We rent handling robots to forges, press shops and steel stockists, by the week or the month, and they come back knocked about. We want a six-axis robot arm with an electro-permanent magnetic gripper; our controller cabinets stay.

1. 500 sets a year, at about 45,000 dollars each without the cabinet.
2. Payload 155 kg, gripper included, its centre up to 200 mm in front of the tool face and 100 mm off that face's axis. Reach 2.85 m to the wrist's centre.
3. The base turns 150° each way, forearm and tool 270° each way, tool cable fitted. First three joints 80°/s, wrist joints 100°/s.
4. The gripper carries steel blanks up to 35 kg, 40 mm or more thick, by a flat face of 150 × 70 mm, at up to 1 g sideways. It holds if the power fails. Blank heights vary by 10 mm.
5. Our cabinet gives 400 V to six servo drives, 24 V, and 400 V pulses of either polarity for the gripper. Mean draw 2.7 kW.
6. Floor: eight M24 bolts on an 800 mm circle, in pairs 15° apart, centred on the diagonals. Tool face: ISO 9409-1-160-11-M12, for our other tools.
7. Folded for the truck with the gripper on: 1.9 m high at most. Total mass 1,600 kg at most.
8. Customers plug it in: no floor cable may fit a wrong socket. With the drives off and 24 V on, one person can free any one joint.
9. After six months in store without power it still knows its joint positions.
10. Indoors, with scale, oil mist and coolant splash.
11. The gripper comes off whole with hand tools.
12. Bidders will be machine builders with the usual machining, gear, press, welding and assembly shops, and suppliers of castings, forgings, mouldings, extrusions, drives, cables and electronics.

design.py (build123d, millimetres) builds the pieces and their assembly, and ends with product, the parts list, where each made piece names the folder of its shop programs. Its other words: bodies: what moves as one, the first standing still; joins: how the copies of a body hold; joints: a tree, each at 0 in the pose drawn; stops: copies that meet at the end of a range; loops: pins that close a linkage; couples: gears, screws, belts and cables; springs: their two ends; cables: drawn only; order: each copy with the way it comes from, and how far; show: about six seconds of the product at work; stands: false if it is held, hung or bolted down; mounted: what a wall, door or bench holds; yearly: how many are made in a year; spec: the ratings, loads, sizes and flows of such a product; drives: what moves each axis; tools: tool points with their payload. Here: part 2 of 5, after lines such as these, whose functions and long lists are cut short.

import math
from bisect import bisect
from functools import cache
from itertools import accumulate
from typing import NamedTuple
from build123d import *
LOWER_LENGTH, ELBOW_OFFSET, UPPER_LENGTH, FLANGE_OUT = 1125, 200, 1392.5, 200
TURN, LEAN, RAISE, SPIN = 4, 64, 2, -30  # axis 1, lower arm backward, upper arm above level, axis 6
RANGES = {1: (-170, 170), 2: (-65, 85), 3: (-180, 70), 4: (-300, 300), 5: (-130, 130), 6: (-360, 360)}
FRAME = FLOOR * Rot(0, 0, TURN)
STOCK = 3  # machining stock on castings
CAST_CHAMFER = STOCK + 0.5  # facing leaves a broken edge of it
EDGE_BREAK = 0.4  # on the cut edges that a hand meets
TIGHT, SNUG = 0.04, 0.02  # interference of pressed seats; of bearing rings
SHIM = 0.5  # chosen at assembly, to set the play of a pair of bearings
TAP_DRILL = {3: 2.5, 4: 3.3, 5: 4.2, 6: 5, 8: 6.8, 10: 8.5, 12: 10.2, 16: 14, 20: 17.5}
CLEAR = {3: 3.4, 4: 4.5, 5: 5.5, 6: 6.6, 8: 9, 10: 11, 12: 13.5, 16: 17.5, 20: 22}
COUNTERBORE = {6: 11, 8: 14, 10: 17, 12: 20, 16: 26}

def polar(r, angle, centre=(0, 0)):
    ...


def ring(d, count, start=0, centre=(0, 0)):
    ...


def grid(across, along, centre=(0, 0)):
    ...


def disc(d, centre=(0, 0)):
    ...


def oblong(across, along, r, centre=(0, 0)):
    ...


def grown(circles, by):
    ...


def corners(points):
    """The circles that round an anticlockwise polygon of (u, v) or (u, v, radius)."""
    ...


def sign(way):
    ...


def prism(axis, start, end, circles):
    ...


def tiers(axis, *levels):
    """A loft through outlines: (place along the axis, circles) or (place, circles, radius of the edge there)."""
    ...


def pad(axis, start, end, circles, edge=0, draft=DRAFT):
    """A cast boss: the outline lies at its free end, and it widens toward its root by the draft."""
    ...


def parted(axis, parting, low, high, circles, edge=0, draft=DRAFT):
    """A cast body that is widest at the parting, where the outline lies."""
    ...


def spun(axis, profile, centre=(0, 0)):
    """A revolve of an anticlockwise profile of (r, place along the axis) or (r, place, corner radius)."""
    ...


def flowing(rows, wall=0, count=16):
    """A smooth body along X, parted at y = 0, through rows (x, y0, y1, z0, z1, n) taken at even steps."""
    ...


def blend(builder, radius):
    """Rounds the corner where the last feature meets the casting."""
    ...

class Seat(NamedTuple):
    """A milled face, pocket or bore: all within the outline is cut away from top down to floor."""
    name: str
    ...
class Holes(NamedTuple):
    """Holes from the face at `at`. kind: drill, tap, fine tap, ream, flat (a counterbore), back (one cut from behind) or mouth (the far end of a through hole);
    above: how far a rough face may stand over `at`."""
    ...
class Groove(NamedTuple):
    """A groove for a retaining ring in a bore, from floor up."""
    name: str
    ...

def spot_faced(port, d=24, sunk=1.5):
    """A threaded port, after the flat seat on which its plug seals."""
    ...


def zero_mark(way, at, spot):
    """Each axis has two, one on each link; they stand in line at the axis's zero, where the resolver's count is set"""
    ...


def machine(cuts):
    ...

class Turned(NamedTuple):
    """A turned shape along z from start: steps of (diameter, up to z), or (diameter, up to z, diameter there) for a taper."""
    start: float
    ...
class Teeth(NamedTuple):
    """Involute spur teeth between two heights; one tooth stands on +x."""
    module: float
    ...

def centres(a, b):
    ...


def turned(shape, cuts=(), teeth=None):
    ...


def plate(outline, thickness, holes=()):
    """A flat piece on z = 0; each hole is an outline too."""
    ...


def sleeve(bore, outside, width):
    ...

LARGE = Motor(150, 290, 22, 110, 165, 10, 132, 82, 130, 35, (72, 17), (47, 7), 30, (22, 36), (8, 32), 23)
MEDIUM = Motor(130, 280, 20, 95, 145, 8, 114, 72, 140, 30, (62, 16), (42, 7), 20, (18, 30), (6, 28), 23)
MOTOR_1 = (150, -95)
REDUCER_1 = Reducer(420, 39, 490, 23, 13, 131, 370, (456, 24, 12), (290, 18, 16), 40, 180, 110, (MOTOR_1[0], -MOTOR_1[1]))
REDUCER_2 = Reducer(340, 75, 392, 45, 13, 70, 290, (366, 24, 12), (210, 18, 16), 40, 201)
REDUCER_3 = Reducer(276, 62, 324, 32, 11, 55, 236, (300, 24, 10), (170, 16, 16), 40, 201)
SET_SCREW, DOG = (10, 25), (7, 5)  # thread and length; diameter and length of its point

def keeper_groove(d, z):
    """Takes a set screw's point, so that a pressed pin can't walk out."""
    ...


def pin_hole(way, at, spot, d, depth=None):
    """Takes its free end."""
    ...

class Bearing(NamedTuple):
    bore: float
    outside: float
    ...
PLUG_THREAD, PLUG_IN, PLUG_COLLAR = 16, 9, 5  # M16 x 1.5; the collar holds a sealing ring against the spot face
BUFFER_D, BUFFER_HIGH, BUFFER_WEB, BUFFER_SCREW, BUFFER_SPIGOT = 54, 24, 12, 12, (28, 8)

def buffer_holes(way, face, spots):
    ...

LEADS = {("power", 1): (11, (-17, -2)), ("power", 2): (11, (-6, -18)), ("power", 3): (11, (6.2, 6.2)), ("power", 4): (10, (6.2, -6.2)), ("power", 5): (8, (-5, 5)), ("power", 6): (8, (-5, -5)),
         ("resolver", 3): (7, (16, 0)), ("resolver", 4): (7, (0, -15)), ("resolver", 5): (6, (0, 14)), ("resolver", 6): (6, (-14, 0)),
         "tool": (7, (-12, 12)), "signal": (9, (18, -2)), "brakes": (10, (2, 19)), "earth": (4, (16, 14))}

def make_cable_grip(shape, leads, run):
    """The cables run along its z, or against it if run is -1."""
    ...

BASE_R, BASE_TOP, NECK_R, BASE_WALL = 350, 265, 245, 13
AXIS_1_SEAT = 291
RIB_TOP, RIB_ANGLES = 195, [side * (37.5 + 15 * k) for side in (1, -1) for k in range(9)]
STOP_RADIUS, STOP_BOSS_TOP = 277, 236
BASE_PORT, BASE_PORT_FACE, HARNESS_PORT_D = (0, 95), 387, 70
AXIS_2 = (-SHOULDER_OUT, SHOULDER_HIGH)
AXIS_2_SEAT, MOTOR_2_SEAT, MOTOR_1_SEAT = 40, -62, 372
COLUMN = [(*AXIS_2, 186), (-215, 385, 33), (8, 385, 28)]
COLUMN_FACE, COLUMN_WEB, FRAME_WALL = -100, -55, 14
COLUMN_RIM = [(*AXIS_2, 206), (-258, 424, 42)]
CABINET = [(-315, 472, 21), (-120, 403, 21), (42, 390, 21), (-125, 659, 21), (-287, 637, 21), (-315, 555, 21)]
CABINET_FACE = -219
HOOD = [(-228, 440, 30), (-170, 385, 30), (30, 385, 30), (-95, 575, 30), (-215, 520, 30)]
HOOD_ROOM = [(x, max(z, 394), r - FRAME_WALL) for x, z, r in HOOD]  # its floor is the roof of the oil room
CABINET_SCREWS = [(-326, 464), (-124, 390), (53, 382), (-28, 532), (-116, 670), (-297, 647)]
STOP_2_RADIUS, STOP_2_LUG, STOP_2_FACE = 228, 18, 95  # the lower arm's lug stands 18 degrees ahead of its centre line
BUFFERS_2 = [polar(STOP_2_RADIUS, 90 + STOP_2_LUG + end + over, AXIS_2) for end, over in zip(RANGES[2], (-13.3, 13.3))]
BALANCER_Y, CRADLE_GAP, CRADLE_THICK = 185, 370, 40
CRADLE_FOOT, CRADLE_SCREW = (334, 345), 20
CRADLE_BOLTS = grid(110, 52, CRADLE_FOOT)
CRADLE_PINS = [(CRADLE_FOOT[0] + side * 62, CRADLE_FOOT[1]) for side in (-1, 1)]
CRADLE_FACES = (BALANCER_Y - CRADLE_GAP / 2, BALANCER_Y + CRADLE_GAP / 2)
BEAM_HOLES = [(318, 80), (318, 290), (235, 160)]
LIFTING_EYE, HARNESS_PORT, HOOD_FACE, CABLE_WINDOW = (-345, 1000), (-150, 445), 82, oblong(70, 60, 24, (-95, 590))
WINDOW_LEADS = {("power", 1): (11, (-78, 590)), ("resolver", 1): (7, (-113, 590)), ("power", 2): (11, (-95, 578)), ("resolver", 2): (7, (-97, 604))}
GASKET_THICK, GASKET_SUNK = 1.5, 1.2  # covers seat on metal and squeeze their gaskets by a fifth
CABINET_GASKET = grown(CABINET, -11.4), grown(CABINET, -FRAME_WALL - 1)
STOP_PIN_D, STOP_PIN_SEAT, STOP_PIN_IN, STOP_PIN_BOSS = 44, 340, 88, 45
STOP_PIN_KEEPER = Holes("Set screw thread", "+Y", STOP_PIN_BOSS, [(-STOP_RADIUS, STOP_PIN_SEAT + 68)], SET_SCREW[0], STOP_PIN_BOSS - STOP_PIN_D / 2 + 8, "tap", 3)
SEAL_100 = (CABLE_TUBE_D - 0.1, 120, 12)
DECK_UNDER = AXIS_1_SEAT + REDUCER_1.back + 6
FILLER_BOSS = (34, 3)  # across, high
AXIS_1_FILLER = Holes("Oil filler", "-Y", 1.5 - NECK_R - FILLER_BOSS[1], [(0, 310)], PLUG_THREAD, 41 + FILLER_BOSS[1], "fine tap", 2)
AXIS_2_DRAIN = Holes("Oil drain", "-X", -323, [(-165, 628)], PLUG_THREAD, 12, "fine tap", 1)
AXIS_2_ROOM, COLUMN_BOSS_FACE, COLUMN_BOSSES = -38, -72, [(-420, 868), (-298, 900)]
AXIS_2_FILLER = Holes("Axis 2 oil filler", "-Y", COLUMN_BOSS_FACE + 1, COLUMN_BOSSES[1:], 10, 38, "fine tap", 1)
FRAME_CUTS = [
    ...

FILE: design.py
    *[holes for way, face in zip(("-Y", "+Y"), CRADLE_FACES) for holes in (
        Holes("Cradle threads", way, face, CRADLE_BOLTS, CRADLE_SCREW, 34, "tap"), Holes("Cradle dowel holes", way, face, CRADLE_PINS, 10, 18, "ream"))],
    Holes("Bracket thread", "-Y", COLUMN_BOSS_FACE, COLUMN_BOSSES[:1], 10, 16, "tap", broken=EDGE_BREAK),
    Holes("Filler seat", "-Y", COLUMN_BOSS_FACE, AXIS_2_FILLER.spots, 18, 1, "flat", broken=EDGE_BREAK),
    AXIS_2_FILLER,
    Holes("Lifting eye", "-Y", -22, [LIFTING_EYE], 20, 62, broken=EDGE_BREAK),
    Holes("Lifting eye", "+Y", 34, [LIFTING_EYE], 20, 1, "mouth", broken=EDGE_BREAK),
    Holes("Lug thread", "-Y", -22, [(-272, 1002)], 8, 14, "tap", broken=EDGE_BREAK),
    Holes("Clamping holes", "+Z", 394, BEAM_HOLES, 9, 40, above=8),
    Seat("Stop pin seat", "-Z", STOP_PIN_SEAT + STOP_PIN_IN + 2, STOP_PIN_SEAT - 2, disc(STOP_PIN_D, (-STOP_RADIUS, 0)), STOP_PIN_SEAT),
    STOP_PIN_KEEPER,
    *spot_faced(AXIS_1_FILLER),
    Holes("Oil way", "+Y", AXIS_2_ROOM, [(-310, AXIS_2_DRAIN.spots[0][1])], 14, 124),
    Seat("Drain seat", "-Y", AXIS_2_DRAIN.spots[0][0] + 14, -195, oblong(30, 40, 11, (AXIS_2_DRAIN.at - 15, AXIS_2_DRAIN.spots[0][1]))),
    AXIS_2_DRAIN,
    zero_mark("+Y", NECK_R, (0, AXIS_1_SEAT + 8)),
    zero_mark("-X", AXIS_2[0] - COLUMN_RIM[0][2] + 1, (AXIS_2_SEAT - 8, AXIS_2[1])),
]


@cache
def frame_outer():
    beam_end = oblong(152, 92, 14, CRADLE_FOOT)
    with BuildPart() as column:
        add(tiers("Y", (COLUMN_FACE, COLUMN, 7), (0, grown(COLUMN, 4)), (AXIS_2_SEAT - 4, grown(COLUMN, 3), 6)))
        add(pad("Y", COLUMN_FACE - 1, COLUMN_WEB, [(*AXIS_2, 164), (-283, 505, 16), (-105, 505, 16)], 12, 4), mode=Mode.SUBTRACT)
        add(pad("Y", COLUMN_WEB + 2, MOTOR_2_SEAT - STOCK, oblong(152, 152, 18, AXIS_2), draft=8))
        blend(column, 4)
        add([pad("Y", COLUMN_WEB + 2, COLUMN_BOSS_FACE, disc(32, spot), 3, 8) for spot in COLUMN_BOSSES])
        blend(column, 4)
        add([pad("Y", COLUMN_WEB + 2, MOTOR_2_SEAT + 1, [(*spot, 10), (*AXIS_2, 10)], 2, 10) for spot in COLUMN_BOSSES])  # webs from the bosses to the motor's pad
    with BuildPart() as p:
        add(spun("Z", [(0, AXIS_1_SEAT - STOCK), (NECK_R, AXIS_1_SEAT - STOCK), (NECK_R, 346, 12), (220, 368, 24), (0, 392)]))
        add(column.part)
        add(tiers("Y", (-16, grown(COLUMN_RIM, -2), 8), (0, COLUMN_RIM), (AXIS_2_SEAT + STOCK, grown(COLUMN_RIM, -1.5))))
        add(pad("Y", 0, CABINET_FACE - STOCK, CABINET))
        add(pad("Y", -1, HOOD_FACE, HOOD, 14))
        add(pad("Y", 10 - NECK_R, -NECK_R - FILLER_BOSS[1], disc(FILLER_BOSS[0], AXIS_1_FILLER.spots[0]), 1, 8))
        add(tiers("Y", (COLUMN_WEB + 2, oblong(144, 18, 6, (-368, 655))), (-150, oblong(34, 11, 4, (-308, 652)))))
        add(pad("Y", COLUMN_WEB + 2, -190, oblong(30, 36, 8, (-309, 628)), 5))
        add(parted("Y", 0, -22, 34, [(-352, 960, 24), (-250, 960, 24), (-262, 1003, 17), (-345, 1001, 20)], 4))
        add(pad("Z", 1012, 1038, disc(26, (LIFTING_EYE[0], 0)), 4, 3))  # calibration boss
        for spot in BUFFERS_2:
            add(parted("Y", 0, -12, 34, [(*AXIS_2, 176), (*spot, 33)], 4))
            top, boss = STOP_2_FACE + STOCK, disc(BUFFER_D + 2, spot)
            add(tiers("Y", (20, grown(boss, 2)), (top - CAST_CHAMFER, boss), (top, grown(boss, -CAST_CHAMFER))))
        add(pad("Y", 0, MOTOR_1[1] - 80, oblong(160, 56, 10, (MOTOR_1[0] + 2, MOTOR_1_SEAT + 4 - 28)), draft=1))
        add(tiers("Y", (-10, oblong(358, 107, 17, (239, 346))), (0, oblong(360, 109, 18, (239, 346))), (190, oblong(256, 100.4, 16, (287, 345.5))), (CRADLE_FACES[1] + STOCK, beam_end)))
        add(spun("Z", [(0, STOP_PIN_SEAT), (STOP_PIN_BOSS, STOP_PIN_SEAT, 4), (STOP_PIN_BOSS + 1, 425, 14), (0, 465)], (-STOP_RADIUS, 0)))
        add(parted("Y", 0, -24, 24, corners([(-285, 346, 5), (-200, 346, 5), (-200, 470, 5), (-300, 470, 5)]), 4))
    return p.part


@cache
def frame_room():
    stop_core = STOP_PIN_D / 2 - STOCK
    with BuildPart() as cabinet:
        add(pad("Y", CABINET_FACE - 8, 20, grown(CABINET, -FRAME_WALL - 0.5), 5, 0))
        add(pad("Y", -20, 68, HOOD_ROOM, 8, 0))
        add(pad("Y", 90, COLUMN_WEB - 1, disc(386, AXIS_2), 8, 0), mode=Mode.SUBTRACT)
    with BuildPart() as p:
        add(cabinet.part)
        add(spun("Z", [(0, 280), (REDUCER_1.body / 2 - STOCK, 280), (REDUCER_1.body / 2 - STOCK, DECK_UNDER, 3), (55, DECK_UNDER), (55, 392, 10), (30, 425), (0, 425)]))
        add(spun("Z", [(78, 330), (196, 330), (196, 354, 10), (78, 367, 10)]) - prism("Z", 320, 380, oblong(180, 180, 30, MOTOR_1)))
        add(prism("Z", 330, 400, disc(70, MOTOR_1)))
        add(spun("Y", [(0, -70), (40, -70), (40, AXIS_2_ROOM), (173, AXIS_2_ROOM, 3), (173, 16), (REDUCER_2.body / 2 - STOCK, 22), (REDUCER_2.body / 2 - STOCK, 50), (0, 50)], AXIS_2))
        add(pad("Z", 280, 376, [(262, 62, 14), (384, 62, 14), (381, 312, 14), (278, 312, 14), (205, 170, 14)], 8))
        add(pad("Z", 280, 380, oblong(64, 66, 14, (CRADLE_FOOT[0], 48)), 8))
        add(prism("Z", 302, 342, oblong(20, 28, 8, (0, -204))))  # leads the oil from the filler past the reducer's case
        add(pad("Z", 325, 384, [(136, 26, 16), (183, 26, 16), (167, 80, 16)], 8))
        add(prism("Y", 50, 90, disc(HARNESS_PORT_D, HARNESS_PORT)))
        add(prism("X", -110, -20, CABLE_WINDOW))
        add(spun("Z", [(0, STOP_PIN_SEAT - 10), (stop_core, STOP_PIN_SEAT - 10), (stop_core, STOP_PIN_SEAT + STOP_PIN_IN - 1, 3), (0, STOP_PIN_SEAT + STOP_PIN_IN - 1)], (-STOP_RADIUS, 0)))
    return p.part


def make_frame():
    with BuildPart() as p:
        add(frame_outer())
        add(frame_room(), mode=Mode.SUBTRACT)
        machine(FRAME_CUTS)
    return p.part


STOP_PIN = Turned(RIB_TOP + 8 - STOP_PIN_SEAT, [(STOP_PIN_D - 4, -70), (STOP_PIN_D + TIGHT, STOP_PIN_IN)], chamfer=1)
STOP_PIN_GROOVE = keeper_groove(STOP_PIN_D, STOP_PIN_KEEPER.spots[0][1] - STOP_PIN_SEAT)


def make_stop_pin():
    return turned(STOP_PIN, [STOP_PIN_GROOVE])


def make_cabinet_gasket():
    return plate(CABINET_GASKET[0], GASKET_THICK, CABINET_GASKET[1:])


def make_window_liner():  # a slit rubber block that closes round the leads of motors 1 and 2
    with BuildPart() as p:
        add(prism("X", -120, -10, grown(CABLE_WINDOW, 0.2)))
        add(prism("Y", -140, -50, grown(CABINET, 12)), mode=Mode.INTERSECT)
        add([prism("Y", -140, -50, grown(CABINET, -17)), *(prism("X", -120, -10, disc(*lead)) for lead in WINDOW_LEADS.values())], mode=Mode.SUBTRACT)
    return p.part


# The cabinet's cover carries the brake release board behind its window, the measurement board and the battery.
COVER_FACE = CABINET_FACE - 12
WINDOW_AT = (-138, 484)
WINDOW = [(WINDOW_AT[0], WINDOW_AT[1] + side * 40, 33) for side in (-1, 1)]
BRAKE_BOARD, BRAKE_POSTS = (94, 102), (82, 90)  # size, hole pitch
MEASURING_BOARD, MEASURING_POSTS, MEASURING_AT = (102, 114), (90, 102), (-250, 539)
BOARD_THICK, POST_HIGH, GUARD_THICK = 1.6, 12, 1.5
BUTTONS = [(side * 12, row * 34) for side in (-1, 1) for row in (1, 0, -1)]
BRAKE_INLET, BRAKE_PLUGS = (-13.5, -17), [(math.copysign(35, x), y) for x, y in BUTTONS]  # on the back of the brake release board
SIGNAL_PLUG, BATTERY_PLUG, RESOLVER_PLUGS = (42, 0), (-42, -20), [(x, y) for y in (-50, 50) for x in (-24, 0, 24)]  # on the measurement board
BATTERY_AT, BATTERY, BATTERY_EARS, BATTERY_EAR_UP = (-160, 596), (70, 64, 36), 84, 18  # two D cells in parallel
BATTERY_SCREWS = [(BATTERY_AT[0] + side * BATTERY_EARS / 2, BATTERY_AT[1] + BATTERY_EAR_UP) for side in (-1, 1)]
COVER_POSTS = grid(*BRAKE_POSTS, WINDOW_AT) + grid(*MEASURING_POSTS, MEASURING_AT) + BATTERY_SCREWS
# A clamp grips the signal and brake cables as they come up from axis 1, so that its twist never reaches their plugs
CLAMP_AT, CLAMP, CLAMP_PITCH, CLAMP_LANES = (-46, 452), (48, 16, 19), 38, {"signal": 7, "brakes": -7}
CLAMP_SCREWS = ring(CLAMP_PITCH, 2, 0, CLAMP_AT)
COVER_BOSSES = [(-59, 545), (-62, 417), (8, 412)]
COVER_STUDS = [(14, (-58, 508)), (8, (-126, 636)), (8, (-252, 484))]
COVER_PORT = Holes("Spare gland thread", "-Y", COVER_FACE + 1, [(-128, 592)], PLUG_THREAD, 16, "fine tap", 1)
COVER_HOLLOW = 5
CABINET_COVER_CUTS = [
    Seat("Joint face", "+Y", CABINET_FACE, CABINET_FACE + 5, grown(CABINET, 8), broken=True),
    Holes("Screw holes", "+Y", CABINET_FACE, CABINET_SCREWS, CLEAR[6], 14),
    Holes("Post threads", "+Y", CABINET_FACE, COVER_POSTS, 3, 8, "tap"),
    Holes("Clamp threads", "+Y", CABINET_FACE, CLAMP_SCREWS, 4, 7.5, "tap"),
    Holes("Counterbores", "-Y", COVER_FACE, CABINET_SCREWS, COUNTERBORE[6], 5, "flat", broken=EDGE_BREAK),
    Holes("Bracket threads", "-Y", COVER_FACE - 6, COVER_BOSSES, 8, 8, "tap", broken=EDGE_BREAK),
    Holes("Bracket pin hole", "-Y", COVER_FACE, [(-66, 488)], 6, 2.5),
    *spot_faced(COVER_PORT, sunk=1),
]


@cache
def cabinet_cover_outer():
    inside = CABINET_FACE + STOCK
    with BuildPart() as hollow:
        add(pad("Y", inside + 1, CABINET_FACE - COVER_HOLLOW, grown(CABINET, -15), 2, 3))
        bosses = [*(disc(11, spot) for spot in COVER_POSTS), oblong(*CLAMP[:2], 4, CLAMP_AT)]
        add([pad("Y", COVER_FACE, inside + 2, boss, draft=3) for boss in bosses], mode=Mode.SUBTRACT)
    with BuildPart() as p:
        add(pad("Y", inside, COVER_FACE, grown(CABINET, 1.5), 2, 3))
        add([pad("Y", COVER_FACE + 1, COVER_FACE - 6, disc(26, spot), 2, 12) for spot in COVER_BOSSES])
        blend(p, 3)
        add(pad("Y", COVER_FACE + 1, COVER_FACE - 2, oblong(85, 50, 5, (-268, 495)), draft=20))
        add([pad("Y", COVER_FACE + 1, COVER_FACE - 4, disc(d, spot), 1, 20) for d, spot in COVER_STUDS])
        add(hollow.part, mode=Mode.SUBTRACT)
        add(pad("Y", COVER_FACE - 3, inside + 1, WINDOW, draft=8), mode=Mode.SUBTRACT)
    return p.part


def make_cabinet_cover():
    with BuildPart() as p:
        add(cabinet_cover_outer())
        machine(CABINET_COVER_CUTS)
    return p.part


def round_window(posts, ends):
    """An outline that takes in the board's posts and the window's ends, with these radii."""
    (u, v), *_ = grid(*BRAKE_POSTS)
    reach = WINDOW[1][1] - WINDOW_AT[1]
    return [(side * x, side * y, r) for side in (1, -1) for x, y, r in ((u, -v, posts), (u, v, posts), (0, reach, ends))]


GUARD, WINDOW_SEAL_OPENING = round_window(12, 38), round_window(6.5, 34.5)
GUARD_HOLE, WINDOW_SEAL_THICK = 9, 7  # the foam sticks to the guard and is squeezed into the cover's hollow
GUARD_HOLES = [disc(GUARD_HOLE, spot) for spot in BUTTONS] + [disc(CLEAR[3], spot) for spot in grid(*BRAKE_POSTS)]


def make_button_guard():
    return plate(GUARD, GUARD_THICK, GUARD_HOLES)


def make_window_seal():
    return plate(GUARD, WINDOW_SEAL_THICK, [WINDOW_SEAL_OPENING])


def make_button_boot():  # a closed cap, buttoned through the guard from behind
    return turned(Turned(-1, [(12, 0), (GUARD_HOLE + 0.2, GUARD_THICK + 4)], [(7.2, GUARD_THICK + 3), (0, GUARD_THICK + 4)], 0.3))


def make_brake_board():
    return plate(oblong(*BRAKE_BOARD, 5), BOARD_THICK, [disc(3.2, spot) for spot in grid(*BRAKE_POSTS)])


def make_measuring_board():
    return plate(oblong(*MEASURING_BOARD, 5), BOARD_THICK, [disc(3.2, spot) for spot in grid(*MEASURING_POSTS)])


def make_button():
    with BuildPart() as p:
        Box(12, 12, 4, align=(Align.CENTER, Align.CENTER, Align.MIN))
        Cylinder(3.5, POST_HIGH + GUARD_THICK + 3, align=(Align.CENTER, Align.CENTER, Align.MIN))
    return p.part


POST_THREAD = Holes("Thread", "+Z", POST_HIGH, [(0, 0)], 3, 7, "tap")


def make_board_post():
    with BuildPart() as p:
        with BuildSketch():
            RegularPolygon(2.75, 6, major_radius=False)
        extrude(amount=POST_HIGH)
        Cylinder(1.5, 6, align=(Align.CENTER, Align.CENTER, Align.MAX))
        machine([POST_THREAD])
    return p.part


def make_cabinet_clamp():  # its two halves squeeze the cables in rubber inserts; drawn as one, as it sits
    with BuildPart() as p:
        add(prism("Z", 0, CLAMP[2], oblong(*CLAMP[:2], 2)))
        add([prism("Y", -CLAMP[1], CLAMP[1], disc(LEADS[key][0], (x, CLAMP[2] / 2))) for key, x in CLAMP_LANES.items()], mode=Mode.SUBTRACT)
        machine([Holes("Screw holes", "+Z", CLAMP[2], ring(CLAMP_PITCH, 2), CLEAR[4], CLAMP[2])])
    return p.part


def make_battery():  # keeps the revolution counters while the power is off
    with BuildPart() as p:
        add(prism("Z", 0, 2, oblong(BATTERY_EARS + 10, 12, 5, (0, -BATTERY_EAR_UP))))
        add(pad("Z", 0, BATTERY[2], oblong(*BATTERY[:2], 4), 3, 0))
        machine([Holes("Ears", "+Z", 2, [(side * BATTERY_EARS / 2, -BATTERY_EAR_UP) for side in (-1, 1)], CLEAR[3], 2)])
    return p.part


# ---------------------------------------------------------------- balancer: three springs pull the lower arm upright; x runs from the rod's eye to the pivot
PIVOT, CRANK = (430, 608), 242
CRANK_ANGLE = math.degrees(math.atan2(PIVOT[1] - AXIS_2[1], PIVOT[0] - AXIS_2[0]))
CRANK_PIN = polar(CRANK, CRANK_ANGLE)


def balancer_length(axis_2):
    return math.dist(polar(CRANK, CRANK_ANGLE + axis_2, AXIS_2), PIVOT)


EYE_AT = polar(CRANK, CRANK_ANGLE - LEAN, AXIS_2)
BARREL = FRAME * Pos(PIVOT[0], BALANCER_Y, PIVOT[1]) * Rot(0, -math.degrees(math.atan2(PIVOT[1] - EYE_AT[1], PIVOT[0] - EYE_AT[0])), 0)
ROD = BARREL * Pos(-balancer_length(-LEAN), 0, 0)
BARREL_R, BARREL_BORE, BARREL_NOSE, BARREL_FLOOR, BARREL_END = 170, 161, -425, -390, 165
ROD_D, ROD_START, ROD_END = 40, 85, 649
PIVOT_D, PIVOT_SHANK, TRUNNION_FACE = 40, 55, CRADLE_GAP / 2 - 0.5  # the pins are fast in the cradle, and the barrel swings on them
ROD_BUSH, PIVOT_BUSH, WIPER = (ROD_D + 0.08, 50, 40), (PIVOT_D + 0.08, 50, 20), (ROD_D, 50, 4)  # each bush lubricates itself, behind a sealing ring
ROD_BUSH_PITCH = 66  # two bushes take the barrel's 300 N m on the rod with 4 MPa at their edges
ROD_BOSS_END = BARREL_NOSE + WIPER[2] + ROD_BUSH_PITCH + ROD_BUSH[2]
# They are hot-coiled from peeled bar, hardened and tempered; their ends are ground, and they are shot-peened and pre-set.
BALANCER_SPRINGS = {"Outer": (25, 312, 7), "Middle": (21, 252, 9), "Inner": (17, 202, 11.25)}  # wire, outside, active coils
BALANCER_WIRE = "chrome-silicon 61SiCr7, EN 10089, 1700 MPa"
BALANCER_HANDS = {"Outer": "right", "Middle": "left", "Inner": "right"}  # so that no coil can ride into its neighbour's gaps
# Each spring has its own seat at both ends: the floor's steps centre it from outside, the piston's from inside
SEAT_STEP, FLOOR_PLAY, PISTON_PLAY = 6, 3, 2
SPRING_SEATS = {"Outer": SEAT_STEP, "Middle": 0, "Inner": -SEAT_STEP}
END_COVER_SCREWS = ring(348, 8, 22.5)
BARREL_LUGS = [(-165, 184), (20, -184)]
BARREL_VENTS, TRUNNION_BOSS = ring(110, 4, 45), [(0, 0, 46), (-70, -22, 24)]
BARREL_CUTS = [
    Seat("Cover face", "+X", BARREL_END, BARREL_END + 5, disc(400), broken=True),
    Holes("Cover threads", "+X", BARREL_END, END_COVER_SCREWS, 8, 16, "tap"),
    Seat("Nose face", "-X", BARREL_NOSE, BARREL_NOSE - 5, disc(84), broken=True),
    Seat("Rod bush seat", "-X", ROD_BOSS_END + 2, BARREL_NOSE - 1, disc(ROD_BUSH[1]), BARREL_NOSE),
    *[seat for way in ("-Y", "+Y") for seat in (
        Seat("Trunnion face", way, sign(way) * TRUNNION_FACE, sign(way) * (TRUNNION_FACE + 5), grown(TRUNNION_BOSS, 8), broken=True),
        Seat("Pivot bush seat", way, sign(way) * (TRUNNION_FACE - 28), sign(way) * (TRUNNION_FACE + 1), disc(PIVOT_BUSH[1]), sign(way) * TRUNNION_FACE))],
    Holes("Lug holes", "-Y", -12, BARREL_LUGS, 11, 26, broken=EDGE_BREAK),
    Holes("Vents", "-X", BARREL_FLOOR - 22, BARREL_VENTS, 9, 26, above=4),
]


@cache
def barrel_outer():
    end = BARREL_END + STOCK
    with BuildPart() as p:
        add(spun("X", [(0, BARREL_NOSE - STOCK), (36, BARREL_NOSE - STOCK), (40, BARREL_FLOOR - 23, 6), (BARREL_R, BARREL_FLOOR - 16, 28), (BARREL_R, 72, 60),
                       (188, 112, 30), (188, end - 12, 8), (184, end), (0, end)]))
        for side in (-1, 1):
            add(pad("Y", side * 110, side * (TRUNNION_FACE + STOCK), TRUNNION_BOSS, draft=5))
            blend(p, 10)
        add([parted("Y", 0, -12, 12, [(x - 14, 0.88 * z, 12), (x + 14, 0.88 * z, 12), (x, z, 15)][::1 if z > 0 else -1], 3, 3) for x, z in BARREL_LUGS])
    return p.part


@cache
def barrel_room():
    bore = ROD_BUSH[1] / 2 - STOCK
    steps = [((BALANCER_SPRINGS[which][1] + FLOOR_PLAY) / 2, BARREL_FLOOR + SPRING_SEATS[which] + up) for which in ("Inner", "Middle") for up in (0, SEAT_STEP)]
    return spun("X", [(0, BARREL_NOSE - 10), (bore, BARREL_NOSE - 10), (bore, ROD_BOSS_END), (33, ROD_BOSS_END), (38, BARREL_FLOOR - SEAT_STEP, 5), *steps,
                      (BARREL_BORE, BARREL_FLOOR + SEAT_STEP, 3), (BARREL_BORE, BARREL_END + 10), (0, BARREL_END + 10)])


def make_balancer_barrel():
    with BuildPart() as p:
        add(barrel_outer())
        add(barrel_room(), mode=Mode.SUBTRACT)
        machine(BARREL_CUTS)
    return p.part


END_COVER, END_COVER_THICK = disc(366), 5
END_COVER_HOLES = [disc(CLEAR[8], spot) for spot in END_COVER_SCREWS]


def make_balancer_cover():
    return plate(END_COVER, END_COVER_THICK, END_COVER_HOLES)


# A rolled plastic sheet springs out against the cast bore and keeps the outer spring off it; the pivot bushes reach into its two slots and hold it lengthwise
LINER_THICK, LINER_GAP, LINER_ENDS = 2, 3, (BARREL_FLOOR + SEAT_STEP + 6, BARREL_END - 2)  # the gap in degrees
LINER_PORT = (PIVOT_BUSH[1] + 0.2, PIVOT_BUSH[1] + 8, PIVOT_BUSH[1] / 2)


def make_balancer_liner():
    with BuildPart() as p:
        with BuildSketch(Plane.XZ.rotated((LINER_GAP / 2, 0, 0))) as strip:
            with Locations((LINER_ENDS[0], BARREL_BORE - LINER_THICK)):
                Rectangle(LINER_ENDS[1] - LINER_ENDS[0], LINER_THICK, align=Align.MIN)
        revolve(strip.sketch, Axis.X, 360 - LINER_GAP)
        add(prism("Y", -BARREL_R, BARREL_R, oblong(*LINER_PORT)), mode=Mode.SUBTRACT)
    return p.part


PISTON_SOCKET, PISTON_HUB, PISTON_THICK, PISTON_WEB = 4, 22, 16, 19
PISTON_STEPS = [(outside - 2 * wire - PISTON_PLAY, PISTON_HUB + SPRING_SEATS[which]) for which, (wire, outside, _) in reversed(BALANCER_SPRINGS.items())]
PISTON = Turned(0, [(70, PISTON_HUB - 2 * SEAT_STEP), *PISTON_STEPS, (298, PISTON_HUB + PISTON_THICK)],
                [(ROD_D + 0.1, PISTON_SOCKET), (CLEAR[20], PISTON_SOCKET + PISTON_WEB), (33, PISTON_HUB + PISTON_THICK)], 1)
PISTON_FACE = ROD_END - PISTON_SOCKET + PISTON_HUB - balancer_length(-LEAN)
BALANCER_SPRING_FREE, BALANCER_SPRING_FITTED = 880, round(PISTON_FACE - BARREL_FLOOR, 2)
ROD_CUTS = [Holes("Eye thread", "-Z", 0, [(0, 0)], 20, 36, "tap"), Holes("Piston thread", "+Z", ROD_END - ROD_START, [(0, 0)], 20, 38, "tap")]


def make_piston():
    return turned(PISTON)


def make_piston_rod():
    with BuildPart() as p:
        Cylinder(ROD_D / 2, ROD_END - ROD_START, align=(Align.CENTER, Align.CENTER, Align.MIN))
        machine(ROD_CUTS)
    return p.part


def make_spring(wire, outside, length):
    return sleeve(outside - 2 * wire, outside, length)


EYE_BEARING, EYE_WIDE, FORK_GAP, FORK_WIDE = Bearing(40, 80, 28), 40, 54, 114
# The sealed bearing lies between the eye's shoulder and a retaining ring, and between the pin's shoulder and a spacer, which backs it while the pin is pressed in.
EYE_RING = (75, 83.5, 2.5)
FORK_PAD, EYE_AT_PIN = 31, (FORK_WIDE - EYE_BEARING.width) / 2  # from the fork's near face to the spacer, and to the bearing
CRANK_SEATS, CRANK_HEAD, CRANK_SCREWS = (36, 50), (84, 8), ring(68, 3)
CRANK_SPACER = Turned(0, [(48, EYE_AT_PIN - FORK_PAD)], [(EYE_BEARING.bore + 0.3, EYE_AT_PIN - FORK_PAD)])
EYE = [(0, 0, 52), (ROD_START - 8, -16, 8), (ROD_START - 8, 16, 8)]
NIPPLE_THREAD = Holes("Nipple thread", "-Y", -42.5, [(26, 0)], 8, 8, "tap", 7)  # on the upper flank, over the grease groove of the bearing's outer ring

EYE_CUTS = [
    Seat("Bearing seat", "+Z", -EYE_BEARING.width / 2, EYE_WIDE / 2 + 1, disc(EYE_BEARING.seat), EYE_WIDE / 2),
    Seat("Shoulder bore", "+Z", -EYE_WIDE / 2 - 0.5, 0, disc(72)),
    Groove("Ring groove", "+Z", EYE_BEARING.width / 2, EYE_RING[2] + 0.15, EYE_RING[1]),
    Holes("Stud thread", "+X", ROD_START, [(0, 0)], 20, 30, "tap"),
    Holes("Spot face", "-Y", NIPPLE_THREAD.at - 6, NIPPLE_THREAD.spots, 14, 6, "flat", 1),
    Holes("Grease way", "-Y", NIPPLE_THREAD.at, NIPPLE_THREAD.spots, TAP_DRILL[NIPPLE_THREAD.d], 17, above=NIPPLE_THREAD.above),
    NIPPLE_THREAD,
]


def make_rod_eye():
    with BuildPart() as p:
        add(prism("Z", -EYE_WIDE / 2, EYE_WIDE / 2, EYE))
        machine(EYE_CUTS)
    return p.part


CRANK_PIN_SHAPE = Turned(0, [(CRANK_SEATS[0] + TIGHT, FORK_PAD + 1), (EYE_BEARING.journal, EYE_AT_PIN + EYE_BEARING.width + 0.2), (CRANK_SEATS[1] + TIGHT, FORK_WIDE),
                             (CRANK_HEAD[0], FORK_WIDE + CRANK_HEAD[1])], chamfer=1)
CRANK_PIN_CUTS = [Holes("Screw holes", "+Z", FORK_WIDE + CRANK_HEAD[1], CRANK_SCREWS, CLEAR[8], CRANK_HEAD[1] + 0.5)]
# The fit grips with 100 MPa, and the overhung load takes 59 off its edge. The pin ends below the liner's face.
PIVOT_PIN = Turned(-PIVOT_BUSH[2] - WIPER[2], [(PIVOT_D, 0), (PIVOT_SHANK + 2 * TIGHT, CRADLE_THICK), (88, CRADLE_THICK + 7)], chamfer=1)
PIVOT_GROOVE = keeper_groove(PIVOT_SHANK, CRADLE_THICK / 2)


def make_crank_pin():
    return turned(CRANK_PIN_SHAPE, CRANK_PIN_CUTS)


def make_retaining_ring():
    bore, outside, thick = EYE_RING
    with BuildPart() as p:
        add(sleeve(bore, outside, thick))
        with Locations((-outside / 2, 0)):
            Box(20, 16, 3 * thick, mode=Mode.SUBTRACT)
    return p.part


def make_crank_spacer():
    return turned(CRANK_SPACER)


def make_grease_nipple():
    with BuildPart() as p:
        with BuildSketch():
            RegularPolygon(4.5, 6, major_radius=False)
        extrude(amount=3)
        revolve(Turned(-5.5, [(NIPPLE_THREAD.d, 0), (4.5, 6), (6.5, 9.5, 4.5)], [(2, 9.5)], 0.3).face(), Axis.Z)
    return p.part


def make_pivot_pin():
    return turned(PIVOT_PIN, [PIVOT_GROOVE])


CRADLE_LEAN = 20


def from_pivot(spots):
    """Places on the frame, as they lie on a cradle arm that stands upright under its pivot."""
    return [(*polar(math.dist((x, z), PIVOT), math.degrees(math.atan2(z - PIVOT[1], x - PIVOT[0])) + CRADLE_LEAN), *rest) for x, z, *rest in spots]


CRADLE_EYE = 56
CRADLE_ARM = from_pivot([(276, 316, 18), (392, 316, 18), (*PIVOT, CRADLE_EYE), (276, 380, 18)])
PIVOT_KEEPER = Holes("Set screw thread", "+X", CRADLE_EYE, [(0, CRADLE_THICK / 2)], SET_SCREW[0], CRADLE_EYE - PIVOT_SHANK / 2 + 4, "tap", 1)
CRADLE_ARM_CUTS = [
    Seat("Left face", "+Z", CRADLE_THICK, CRADLE_THICK + 5, grown(CRADLE_ARM, 14), broken=True),
    Seat("Right face", "-Z", 0, -5, grown(CRADLE_ARM, 14), broken=True),
    Seat("Pivot pin seat", "+Z", -0.5, CRADLE_THICK + 1, disc(PIVOT_SHANK), CRADLE_THICK),
    Holes("Screw holes", "+Z", CRADLE_THICK, from_pivot(CRADLE_BOLTS), CLEAR[CRADLE_SCREW], CRADLE_THICK + 1),
    Holes("Locating dowel hole", "+Z", CRADLE_THICK, from_pivot(CRADLE_PINS[:1]), 10, CRADLE_THICK + 1, "ream"),
    Holes("Clocking dowel hole", "+Z", CRADLE_THICK, from_pivot(CRADLE_PINS[1:]), 10.2, CRADLE_THICK + 1, "ream"),
    PIVOT_KEEPER,
]


@cache
def cradle_arm_outer():
    web = from_pivot([(322, 425, 12), (396, 425, 12), (410, 528, 18)])
    with BuildPart() as p:
        add(parted("Z", CRADLE_THICK / 2, -STOCK, CRADLE_THICK + STOCK, CRADLE_ARM, draft=3))
        for face, out in ((0, -1), (CRADLE_THICK, 1)):  # the lip of each pocket is cast with a chamfer
            add(tiers("Z", (face + 5 * out, grown(web, 6.5)), (face - 0.5 * out, grown(web, 1)), (face - 11 * out, web, 5)), mode=Mode.SUBTRACT)
    return p.part


def make_cradle_arm():
    with BuildPart() as p:
        add(cradle_arm_outer())
        machine(CRADLE_ARM_CUTS)
    return p.part


# ---------------------------------------------------------------- lower arm: z runs from axis 2 to axis 3
AXIS_3_LOW = (0, LOWER_LENGTH)
AXIS_3_SEAT, MOTOR_3_SEAT = 110, 22
HUB_2_FACE, HUB_3_FACE = AXIS_2_SEAT + REDUCER_2.out, AXIS_3_SEAT + REDUCER_3.out
HUB_2_RIM, HUB_3_RIM, HUB_COVER_FACE = 89, 146, 284
HUB_2_WEB, HUB_3_WEB = HUB_2_FACE + 33, HUB_3_FACE + 28
ARM_NEAR, ARM_PARTING, ARM_FAR, ARM_WALL = 153, 200, 278, 13
LOWER_OUTLINE = [(0, 0, 184), (810, 455, -700), (*AXIS_3_LOW, 162), (-66, 225, 150)]
EDGE_WINDOW, EDGE_FACE = [(ARM_PARTING + 6, 715 + side * 24, 21) for side in (-1, 1)], -196
ARM_WINDOWS = [[(-14, z - 12, 36), (-14, z + 12, 36)] for z in (517, 735)]
ARM_BOSSES = [(-88, 438), (-90, 588), (62, 445), (62, 598)]
ARM_PADS = [(-24, 945), (30, 950), (78, 925)]
ARM_LUG = polar(STOP_2_RADIUS, 90 + STOP_2_LUG)
STOP_3_RADIUS, STOP_3_AHEAD = 194, 55
BUFFER_3 = polar(STOP_3_RADIUS, 270 - STOP_3_AHEAD, AXIS_3_LOW)
HUB_COVER_SCREWS, HUB_OPENING, HUB_CENTRE = ring(280, 6), 256, 60
FORK_NEAR = BALANCER_Y - FORK_WIDE / 2
LOWER_ARM_CUTS = [
    *[cut for name, at, r, rim, face, web in (("Axis 2", (0, 0), REDUCER_2, HUB_2_RIM, HUB_2_FACE, HUB_2_WEB), ("Axis 3", AXIS_3_LOW, REDUCER_3, HUB_3_RIM, HUB_3_FACE, HUB_3_WEB)) for cut in (
        Seat(f"{name} rim", "-Y", rim, rim - 5, disc(r.flange + 4, at)),
        Seat(f"{name} recess", "-Y", face - 5, rim - 1, disc(r.body + 6, at)),
        Seat(f"{name} pilot", "-Y", face, face - 6, disc(r.hub, at), face - 5),
        Holes(f"{name} screw holes", "-Y", face, r.hub_ring(at), CLEAR[16], web - face + 1),
        pin_hole("-Y", face, r.pin_spot(at), r.pin),
        Seat(f"{name} cover face", "+Y", HUB_COVER_FACE, HUB_COVER_FACE + 5, disc(330, at)),
        Holes(f"{name} screw seats", "+Y", web, r.hub_ring(at), COUNTERBORE[16], 2, "flat"),
        Holes(f"{name} cover threads", "+Y", HUB_COVER_FACE, [(at[0] + u, at[1] + v) for u, v in HUB_COVER_SCREWS], 6, 12, "tap"))],
    Seat("Buffer seat", "-Y", HUB_3_RIM, HUB_3_RIM - 5, disc(BUFFER_D + 8, BUFFER_3)),
    Seat("Crank pin seat, small end", "-Y", FORK_NEAR + FORK_PAD + 5, FORK_NEAR - 1, disc(CRANK_SEATS[0], CRANK_PIN), FORK_NEAR),
    Seat("Crank pin face", "+Y", FORK_NEAR + FORK_WIDE, FORK_NEAR + FORK_WIDE + 5, disc(CRANK_HEAD[0] + 16, CRANK_PIN)),
    Seat("Crank pin seat, large end", "+Y", FORK_NEAR + FORK_WIDE - 34, FORK_NEAR + FORK_WIDE + 1, disc(CRANK_SEATS[1], CRANK_PIN), FORK_NEAR + FORK_WIDE),
    Holes("Spacer seat", "+Y", FORK_NEAR + FORK_PAD + STOCK, [CRANK_PIN], CRANK_SEATS[1] - 2, STOCK, "flat", 1),
    Holes("Crank pin threads", "+Y", FORK_NEAR + FORK_WIDE, [(CRANK_PIN[0] + u, CRANK_PIN[1] + v) for u, v in CRANK_SCREWS], 8, 16, "tap"),
    *buffer_holes("-Y", HUB_3_RIM, [BUFFER_3]),
    zero_mark("-X", -182, (HUB_2_RIM + 8, 0)),
    zero_mark("+X", 157, (HUB_3_RIM + 8, LOWER_LENGTH)),
    Holes("Dress pack threads", "-Y", HUB_3_RIM, ARM_PADS, 10, 12, "tap"),
    Holes("Calibration thread", "-Y", ARM_NEAR - 9, [(-8, 320)], 8, 10, "tap"),
]


def arm_body(wall=0):
    shape = lambda inset: grown(LOWER_OUTLINE, -inset - wall)
    return tiers("Y", (ARM_NEAR + wall, shape(38), 30 - wall), (ARM_NEAR + 34 + wall / 2, shape(5), 26 - wall), (ARM_PARTING, shape(0)),
                 (ARM_FAR - 34 - wall / 2, shape(5), 26 - wall), (ARM_FAR - wall, shape(38), 30 - wall))


@cache
def lower_arm_outer():
    with BuildPart() as p:
        add(arm_body())
        add(pad("Y", ARM_PARTING - 8, HUB_2_RIM - STOCK, disc(363), draft=1))
        add(pad("Y", ARM_PARTING - 8, HUB_3_RIM - STOCK, disc(313, AXIS_3_LOW), draft=1))
        blend(p, 10)
        add(parted("Y", ARM_PARTING, ARM_PARTING - 9, ARM_PARTING + 5, grown(LOWER_OUTLINE, 2.5), draft=12))  # bead along the parting
        add([pad("Y", ARM_PARTING + 8, HUB_COVER_FACE + STOCK, disc(304, at), draft=2) for at in ((0, 0), AXIS_3_LOW)])
        blend(p, 6)
        add([pad("Y", ARM_NEAR + 12, ARM_NEAR - 8, disc(28, spot), 3, 10) for spot in ARM_BOSSES])
        blend(p, 4)
        add([pad("Y", ARM_NEAR + 12, HUB_3_RIM, oblong(44, 44, 8, spot), 2, 6) for spot in ARM_PADS])
        add(pad("Y", ARM_NEAR + 5, ARM_NEAR - 9, [(-118, 268, 16), (-50, 290, 16), (30, 322, 12), (-48, 322, 16), (-132, 286, 12)], 3, 10))  # calibration scale
        blend(p, 4)
        add([pad("Y", ARM_NEAR - 10, ARM_NEAR - 7, [(*polar(r, a), 2) for r in (290, 322)], draft=20) for a in (100, 106)], mode=Mode.SUBTRACT)
        add(pad("Y", ARM_NEAR + 32, ARM_NEAR + 2, disc(14, (-190, 230)), 3, 22))
        add(pad("Y", ARM_PARTING, STOP_2_FACE + 2, [(*ARM_LUG, 21), (*polar(170, 90 + STOP_2_LUG), 26)], 5, 1))
        blend(p, 8)
        add(tiers("X", (EDGE_FACE + 30, grown(EDGE_WINDOW, 16)), (EDGE_FACE, grown(EDGE_WINDOW, 5), 2)))
        add(pad("Y", ARM_PARTING, HUB_3_RIM - STOCK, disc(BUFFER_D, BUFFER_3)))
        add(parted("Y", ARM_PARTING, FORK_NEAR, FORK_NEAR + FORK_WIDE + STOCK, [(125, -100, 40), (*CRANK_PIN, 50), (150, 40, 25)], 5))
        for at, r, rim, face in (((0, 0), REDUCER_2, HUB_2_RIM, HUB_2_FACE), (AXIS_3_LOW, REDUCER_3, HUB_3_RIM, HUB_3_FACE)):
            add(pad("Y", rim - 5, face - 5 - STOCK, disc(r.body - 4, at), draft=3), mode=Mode.SUBTRACT)
            add(pad("Y", face - 10, face + 7, disc(120, at), draft=8), mode=Mode.SUBTRACT)
    return p.part


def fork_slot():
    slot = prism("Y", BALANCER_Y - FORK_GAP / 2, BALANCER_Y + FORK_GAP / 2, disc(270, CRANK_PIN))
    return slot - prism("Y", 0, 400, disc(374)) - pad("Y", FORK_NEAR + FORK_PAD - 2, FORK_NEAR + FORK_PAD + STOCK, disc(CRANK_SEATS[1] - 5, CRANK_PIN), draft=3)


@cache
def lower_arm_room():
    with BuildPart() as p:
        add(arm_body(ARM_WALL))
        add(pad("Y", ARM_PARTING + 10, HUB_2_WEB, disc(320), 12, 1))
        add(pad("Y", 100, HUB_3_WEB, disc(312, AXIS_3_LOW), 6, 0), mode=Mode.SUBTRACT)
        add([prism("Y", HUB_COVER_FACE - 32, 330, disc(300, at)) for at in ((0, 0), AXIS_3_LOW)], mode=Mode.SUBTRACT)
        add(prism("Y", 240, ARM_FAR - ARM_WALL - 2, [(0, 0, 60), (*AXIS_3_LOW, 60)]))
        add([prism("Y", 230, HUB_COVER_FACE + 10, disc(HUB_OPENING, at)) for at in ((0, 0), AXIS_3_LOW)])
        add([prism("Y", 100, 230, disc(HUB_CENTRE, at)) for at in ((0, 0), AXIS_3_LOW)])
        add([prism("Y", ARM_NEAR - 5, ARM_PARTING, window) for window in ARM_WINDOWS])
        add(prism("X", EDGE_FACE - 5, EDGE_FACE + 45, EDGE_WINDOW))
    return p.part


def make_lower_arm():
    with BuildPart() as p:
        add(lower_arm_outer())
        add([lower_arm_room(), fork_slot()], mode=Mode.SUBTRACT)
        machine(LOWER_ARM_CUTS)
    return p.part


HUB_COVER, HUB_COVER_THICK, GROMMET_HOLE = disc(300), 3, 56
HUB_COVER_HOLES = [disc(GROMMET_HOLE), *(disc(CLEAR[6], spot) for spot in HUB_COVER_SCREWS)]


def make_hub_cover():
    return plate(HUB_COVER, HUB_COVER_THICK, HUB_COVER_HOLES)


def make_grommet(leads, run=1, hole=GROMMET_HOLE):
    return make_cable_grip(Turned(-3, [(hole + 3, 0), (hole, 3), (hole + 10, 7), (hole - 6, 14)], chamfer=1), leads, run)


def make_blanking_plug(hole):  # a soft cap, pressed into a cored hole
    shape = [(u - hole[0][0], v - hole[0][1], r) for u, v, r in hole]
    with BuildPart() as p:
        add(prism("Z", -13, 0, grown(shape, 0.2)))
        add(pad("Z", 0, 2, grown(shape, 1.2), 1, 0))
        add(prism("Z", -13, -1, grown(shape, -3)), mode=Mode.SUBTRACT)
    return p.part


# ---------------------------------------------------------------- arm housing: x runs backward along axis 4
AXIS_3 = (0, -ELBOW_OFFSET)
HOUSING_NOSE, HOUSING_END, HOUSING_WALL = -148, 375, 11
HOUSING_HOLLOW, HOUSING_RIB = (-92, 338), (190, 204)  # along x
HOUSING_ROWS = [(HOUSING_NOSE - STOCK, -116, 116, -115, 116, 2), (-90, -136, 134, -121, 138, 2.1), (0, -141, 138, -121, 152, 2.3), (85, -118, 136, -121, 158, 2.6),
                (230, -116, 128, -120, 158, 2.8), (HOUSING_END + STOCK, -116, 122, -118, 150, 2.6)]
FRONT_BEARING, REAR_BEARING, REAR_BEARING_AT = Bearing(130, 180, 32), Bearing(90, 140, 32), 308
FRONT_BEARING_AT, FRONT_SEAL = -135, (150, 180, 12)
REAR_SEAL, REAR_SEAL_AT = (110, 130, 12), 286  # keeps the oil of axis 4 out of the housing; the front bearing is packed with grease
CASE_SCREWS, CASE_PINS = ring(190, 8, 22.5), [(0, 95), (0, -95)]
HOUSING_LUGS = [polar(232, 172, AXIS_3), polar(228, -52, AXIS_3)]
BRACKET_PITCH, TOP_BRACKET_AT, TOP_BRACKET_FACE, TOP_BRACKET_LEAN = 40, (110, 112), -125, 30
HOUSING_RIB_BORE = 116
AXIS_3_FILLER = Holes("Oil filler and drain", "-Y", MOTOR_3_SEAT + 5.5, [polar(122, -60, AXIS_3)], PLUG_THREAD, 24, "fine tap", 2)
HOUSING_PLUG = Holes("Spare thread", "-Y", -139, [(-14, 74)], 10, 10, "fine tap", 1)
CALIBRATION_PLUG = Holes("Calibration thread", "-Y", -91, [(-126, -100)], 10, 10, "fine tap", 1)
HOUSING_CUTS = [
    Seat("Nose face", "-X", HOUSING_NOSE, HOUSING_NOSE - 5, disc(260)),
    Seat("Front bearing seat", "-X", FRONT_BEARING_AT + FRONT_BEARING.width, HOUSING_NOSE - 1, disc(FRONT_BEARING.seat), HOUSING_NOSE),
    Seat("Bracket seat", "-X", TOP_BRACKET_FACE, TOP_BRACKET_FACE - 6, [(*spot, r) for spot, r in (((150, 78), 10), ((150, 146), 10), ((40, 146), 10), ((91, 101), 12))], broken=True),
    Holes("Bracket threads", "-X", TOP_BRACKET_FACE, ring(BRACKET_PITCH, 2, TOP_BRACKET_LEAN, TOP_BRACKET_AT), 6, 12, "tap"),
    Seat("Gear case face", "+X", HOUSING_END, HOUSING_END + 5, disc(340)),
    Seat("Rear bore", "+X", REAR_BEARING_AT + 36, HOUSING_END + 1, disc(REAR_BEARING.outside + 4), HOUSING_END),
    Seat("Rear bearing seat", "+X", REAR_BEARING_AT, REAR_BEARING_AT + 40, disc(REAR_BEARING.seat)),
    Seat("Rear seal seat", "+X", REAR_SEAL_AT, REAR_BEARING_AT + 1, disc(REAR_SEAL[1])),
    Holes("Gear case threads", "+X", HOUSING_END, CASE_SCREWS, 12, 26, "tap"),
    Holes("Gear case dowel holes", "+X", HOUSING_END, CASE_PINS, 10, 16, "ream"),
    Seat("Reducer 3 face", "+Y", AXIS_3_SEAT, 146, disc(REDUCER_3.flange + 8, AXIS_3)),
    Seat("Reducer 3 pilot", "+Y", AXIS_3_SEAT - 23, AXIS_3_SEAT + 1, disc(REDUCER_3.body, AXIS_3), AXIS_3_SEAT),
    Holes("Reducer 3 threads", "+Y", AXIS_3_SEAT, REDUCER_3.case_ring(AXIS_3), 10, 22, "tap"),
    Seat("Motor 3 seat", "-Y", MOTOR_3_SEAT, MOTOR_3_SEAT - 5, oblong(152, 152, 17, AXIS_3)),
    Seat("Motor 3 pilot", "-Y", MOTOR_3_SEAT + 8, MOTOR_3_SEAT - 1, disc(LARGE.pilot, AXIS_3), MOTOR_3_SEAT),
    Holes("Motor 3 threads", "-Y", MOTOR_3_SEAT, LARGE.bolts(AXIS_3), 10, 15.5, "tap"),
    Holes("Lug holes", "+Y", 106, HOUSING_LUGS, 11, 50, broken=EDGE_BREAK),
    Holes("Lug holes", "-Y", 62, HOUSING_LUGS, 11, 1, "mouth", broken=EDGE_BREAK),
    Holes("Dress pack threads", "-Y", -146, [(-62, -38)], 10, 12, "tap", broken=EDGE_BREAK),
    Holes("Dress pack threads", "-Y", -134, [(45, 66)], 8, 10, "tap", broken=EDGE_BREAK),
    *spot_faced(AXIS_3_FILLER),
    *spot_faced(HOUSING_PLUG, 17, 1),
    *spot_faced(CALIBRATION_PLUG, 17, 1),
    Holes("Top lug thread", "-Y", -44.5, [(278, 162)], 6, 12, "tap", 1),
    zero_mark("+X", 167.5, (AXIS_3_SEAT - 8, AXIS_3[1])),
    zero_mark("+Z", 120, (HOUSING_NOSE + 8, 0)),
]


def end_chamfer(row, inward):
    """What a cast chamfer takes off the end of a flowing body."""
    x, y0, y1, z0, z1, n = row
    rows = sorted((x + inward * (CAST_CHAMFER - inset), y0 + inset, y1 - inset, z0 + inset, z1 - inset, n) for inset in (CAST_CHAMFER + 1, -6))
    return prism("X", rows[0][0], rows[1][0], disc(400)) - flowing(rows, count=2)


@cache
def housing_outer():
    with BuildPart() as p:
        add(flowing(HOUSING_ROWS))
        add([end_chamfer(HOUSING_ROWS[0], 1), end_chamfer(HOUSING_ROWS[-1], -1)], mode=Mode.SUBTRACT)
        add(tiers("Y", (MOTOR_3_SEAT + 4, disc(304, AXIS_3), 12), (72, disc(334, AXIS_3), 20), (AXIS_3_SEAT + STOCK, disc(336, AXIS_3))))
        add(pad("Y", MOTOR_3_SEAT + 6, MOTOR_3_SEAT - STOCK, oblong(148, 148, 16, AXIS_3), draft=5))
        for (x, z), root in zip(HOUSING_LUGS, (112, 88)):
            add(tiers("Y", (62, [(*AXIS_3, root), (x, z, 14)], 5), (106, [(*AXIS_3, root + 26), (x, z, 26)], 4)))
        for end, over in zip(RANGES[3], (16, -16)):  # stops of axis 3
            stop, root = (polar(r, -90 - STOP_3_AHEAD - end + over, AXIS_3) for r in (STOP_3_RADIUS, 150))
            add([pad("Y", 0, HUB_3_RIM - 3, disc(46, stop), 4), pad("Y", 0, AXIS_3_SEAT - 6, [(*root, 30), (*stop, 20)], 4)])
        add(pad("Y", 0, HUB_3_RIM - 3, oblong(28, 42, 8, (TOP_BRACKET_FACE - STOCK + 14, TOP_BRACKET_AT[1])), 4))
        add(pad("Y", 0, -146, disc(26, (-62, -38)), 3))
        blend(p, 6)
        add(pad("Y", 0, -134, disc(20, (45, 66)), 3))
        blend(p, 6)
        add(pad("Y", -100, HOUSING_PLUG.at - 1, disc(26, HOUSING_PLUG.spots[0]), 3, 5))
        add(pad("Y", MOTOR_3_SEAT + 20, MOTOR_3_SEAT - 4, [(*polar(132, a, AXIS_3), 5) for a in (218, 246)], 2, 8))  # rib
        add(pad("Y", 0, -92, oblong(36, 40, 10, (-126, -98)), 5))  # calibration block
        add(parted("Y", 0, -45, 45, oblong(56, 40, 10, (290, 152)), 5))
    return p.part


@cache
def housing_room():
    front, rear = FRONT_BEARING.outside / 2, REAR_BEARING.outside / 2
    shoulder = FRONT_BEARING_AT + FRONT_BEARING.width - STOCK
    with BuildPart() as p:
        add(flowing(HOUSING_ROWS, HOUSING_WALL) & prism("X", *HOUSING_HOLLOW, disc(400)))
        add(prism("X", REAR_SEAL_AT - 6, 350, disc(REAR_BEARING.outside + 32)), mode=Mode.SUBTRACT)
        add(prism("Y", MOTOR_3_SEAT + 5, 150, disc(340, AXIS_3)), mode=Mode.SUBTRACT)
        add(prism("Y", 100, 150, disc(366, AXIS_3)), mode=Mode.SUBTRACT)
        add(prism("X", *HOUSING_RIB, disc(400)), mode=Mode.SUBTRACT)
        add(spun("X", [(0, -160), (front - STOCK, -160), (front - STOCK, shoulder), (front - 8, shoulder), (front - 8, -88), (62, -66), (62, 180), (HOUSING_RIB_BORE / 2, 186),
                       (HOUSING_RIB_BORE / 2, 208), (rear - 7, 214), (rear - 7, REAR_BEARING_AT + STOCK), (rear - STOCK, REAR_BEARING_AT + STOCK), (rear - STOCK, 390), (0, 390)]))
        pilot = REDUCER_3.body / 2
        add(spun("Y", [(0, 10), (40, 10), (40, 45), (pilot + 2, 45, 3), (pilot + 2, 88), (pilot - STOCK, 94), (pilot - STOCK, 150), (0, 150)], AXIS_3))
    return p.part


def make_arm_housing():
    with BuildPart() as p:
        add(housing_outer())
        add(housing_room(), mode=Mode.SUBTRACT)
        machine(HOUSING_CUTS)
    return p.part


BRACKET_REACH, BRACKET_THICK = 62, 3
BRACKET = [(-BRACKET_PITCH / 2 - 2, 0, 11), (BRACKET_PITCH / 2 + 2, 0, 11), (0, BRACKET_REACH, 38)]
BRACKET_HOLES = [disc(GROMMET_HOLE, (0, BRACKET_REACH)), *(disc(CLEAR[6], (side * BRACKET_PITCH / 2, 0)) for side in (-1, 1))]


def make_cable_bracket():
    return plate(BRACKET, BRACKET_THICK, BRACKET_HOLES)


# Axis 4: two spur stages in an oil bath. The gears' z is the arm's x
CASE_FLOOR, CASE_END, CASE_COVER_END = 400, 466, 488
MOTOR_4 = (-185, -40)
PINION_4, FIRST_WHEEL_4 = Teeth(1.5, 17, 402, 424), Teeth(1.5, 110, 403, 423)
LAY_PINION_4, WHEEL_4 = Teeth(2.5, 17, 423, 463), Teeth(2.5, 95, 426, 461)
SPAN_4, NEAR_4, FAR_4 = math.hypot(*MOTOR_4), centres(LAY_PINION_4, WHEEL_4), centres(PINION_4, FIRST_WHEEL_4)
LAY_4 = polar(NEAR_4, math.degrees(math.atan2(MOTOR_4[1], MOTOR_4[0]) - math.acos((SPAN_4 ** 2 + NEAR_4 ** 2 - FAR_4 ** 2) / (2 * SPAN_4 * NEAR_4))))
# Each gear shaft floats between two ribbed cylindrical roller bearings, which need no setting: the inner rings go on the shaft, the outer ones into housing and cover.
ROLLER_BEARING, LAY_BEARING, COVER_BEARING, HEAVY_BEARING = Bearing(15, 35, 11), Bearing(20, 47, 14), Bearing(25, 52, 15), Bearing(30, 62, 16)
GEAR_CASE = [(0, 0, 139), (-92, 88, 92), (-238, 55, 48), (-238, -68, 46)]
GEAR_CASE_SCREWS = [polar(r - 7, a, (u, v)) for (u, v, r), angles in zip(GEAR_CASE, ((-85, -40, 5, 48), (70, 118), (125, 178), (190, 255))) for a in angles] + [(-120, -119)]
GEAR_CASE_PINS = [polar(132, -62), (-279, -5)]
GEAR_CASE_FILLERS = Holes("Oil filler and drain", "+X", CASE_COVER_END - 1, [(-95, 135), (-235, -70), (75, -65)], PLUG_THREAD, 15, "fine tap", 1)
REAR_BRACKET_AT = (-165, -92)
TUBE_BORE, TUBE_FRONT, TUBE_END = 48, -154, REAR_BEARING_AT + REAR_BEARING.width + SHIM
WHEEL_4_SCREWS, WHEEL_4_SEAT, TUBE_SCREWS = ring(72, 12), 370, ring(104, 12)
WHEEL_PIN, TUBE_PIN = polar(40, 15), polar(58, 15)
TUBE_HOSE_FRONT = TUBE_FRONT - 30  # it reaches through the arm tube's web, and keeps the cables off the cored edge
TUBE_HOSE = (TUBE_BORE - 4, TUBE_BORE - 0.2, WHEEL_4_SEAT - TUBE_HOSE_FRONT)  # the harness twists in it
GEAR_CASE_CUTS = [
    Seat("Housing and motor face", "-X", HOUSING_END, HOUSING_END - 5, grown(GEAR_CASE, 8)),
    Seat("Motor 4 pilot", "-X", HOUSING_END + 7, HOUSING_END - 1, disc(MEDIUM.pilot, MOTOR_4), HOUSING_END),
    Holes("Motor 4 threads", "-X", HOUSING_END, MEDIUM.bolts(MOTOR_4), 8, 18, "tap"),
    Holes("Screw holes", "-X", HOUSING_END, CASE_SCREWS, CLEAR[12], 27),
    Holes("Housing dowel holes", "-X", HOUSING_END, CASE_PINS, 10, 14.5, "ream"),
    Seat("Cover face", "+X", CASE_END, CASE_END + 5, grown(GEAR_CASE, 8)),
    *LAY_BEARING.blind_seat("+X", CASE_FLOOR, LAY_4),
    Holes("Counterbores", "+X", CASE_FLOOR, CASE_SCREWS, COUNTERBORE[12], 12, "flat"),
    Holes("Cover threads", "+X", CASE_END, GEAR_CASE_SCREWS, 6, 14, "tap"),
    Holes("Cover dowel holes", "+X", CASE_END, GEAR_CASE_PINS, 6, 11, "ream"),
]
GEAR_COVER_CUTS = [
    Seat("Joint face", "-X", CASE_END, CASE_END - 5, grown(GEAR_CASE, 8), broken=True),
    *LAY_BEARING.blind_seat("-X", CASE_END, LAY_4),
    Seat("Seal seat", "-X", CASE_END + 14, CASE_END - 1, disc(SEAL_100[1]), CASE_END),
    Holes("Screw holes", "-X", CASE_END, GEAR_CASE_SCREWS, CLEAR[6], 23),
    Holes("Dowel holes", "-X", CASE_END, GEAR_CASE_PINS, 6, 9.5, "ream"),
    Holes("Counterbores", "+X", CASE_COVER_END, GEAR_CASE_SCREWS, COUNTERBORE[6], 7, "flat", broken=1),
    Holes("Bracket threads", "+X", CASE_COVER_END, [(REAR_BRACKET_AT[0] + side * BRACKET_PITCH / 2, REAR_BRACKET_AT[1]) for side in (-1, 1)], 6, 12, "tap"),
    *spot_faced(GEAR_CASE_FILLERS, sunk=1),
]
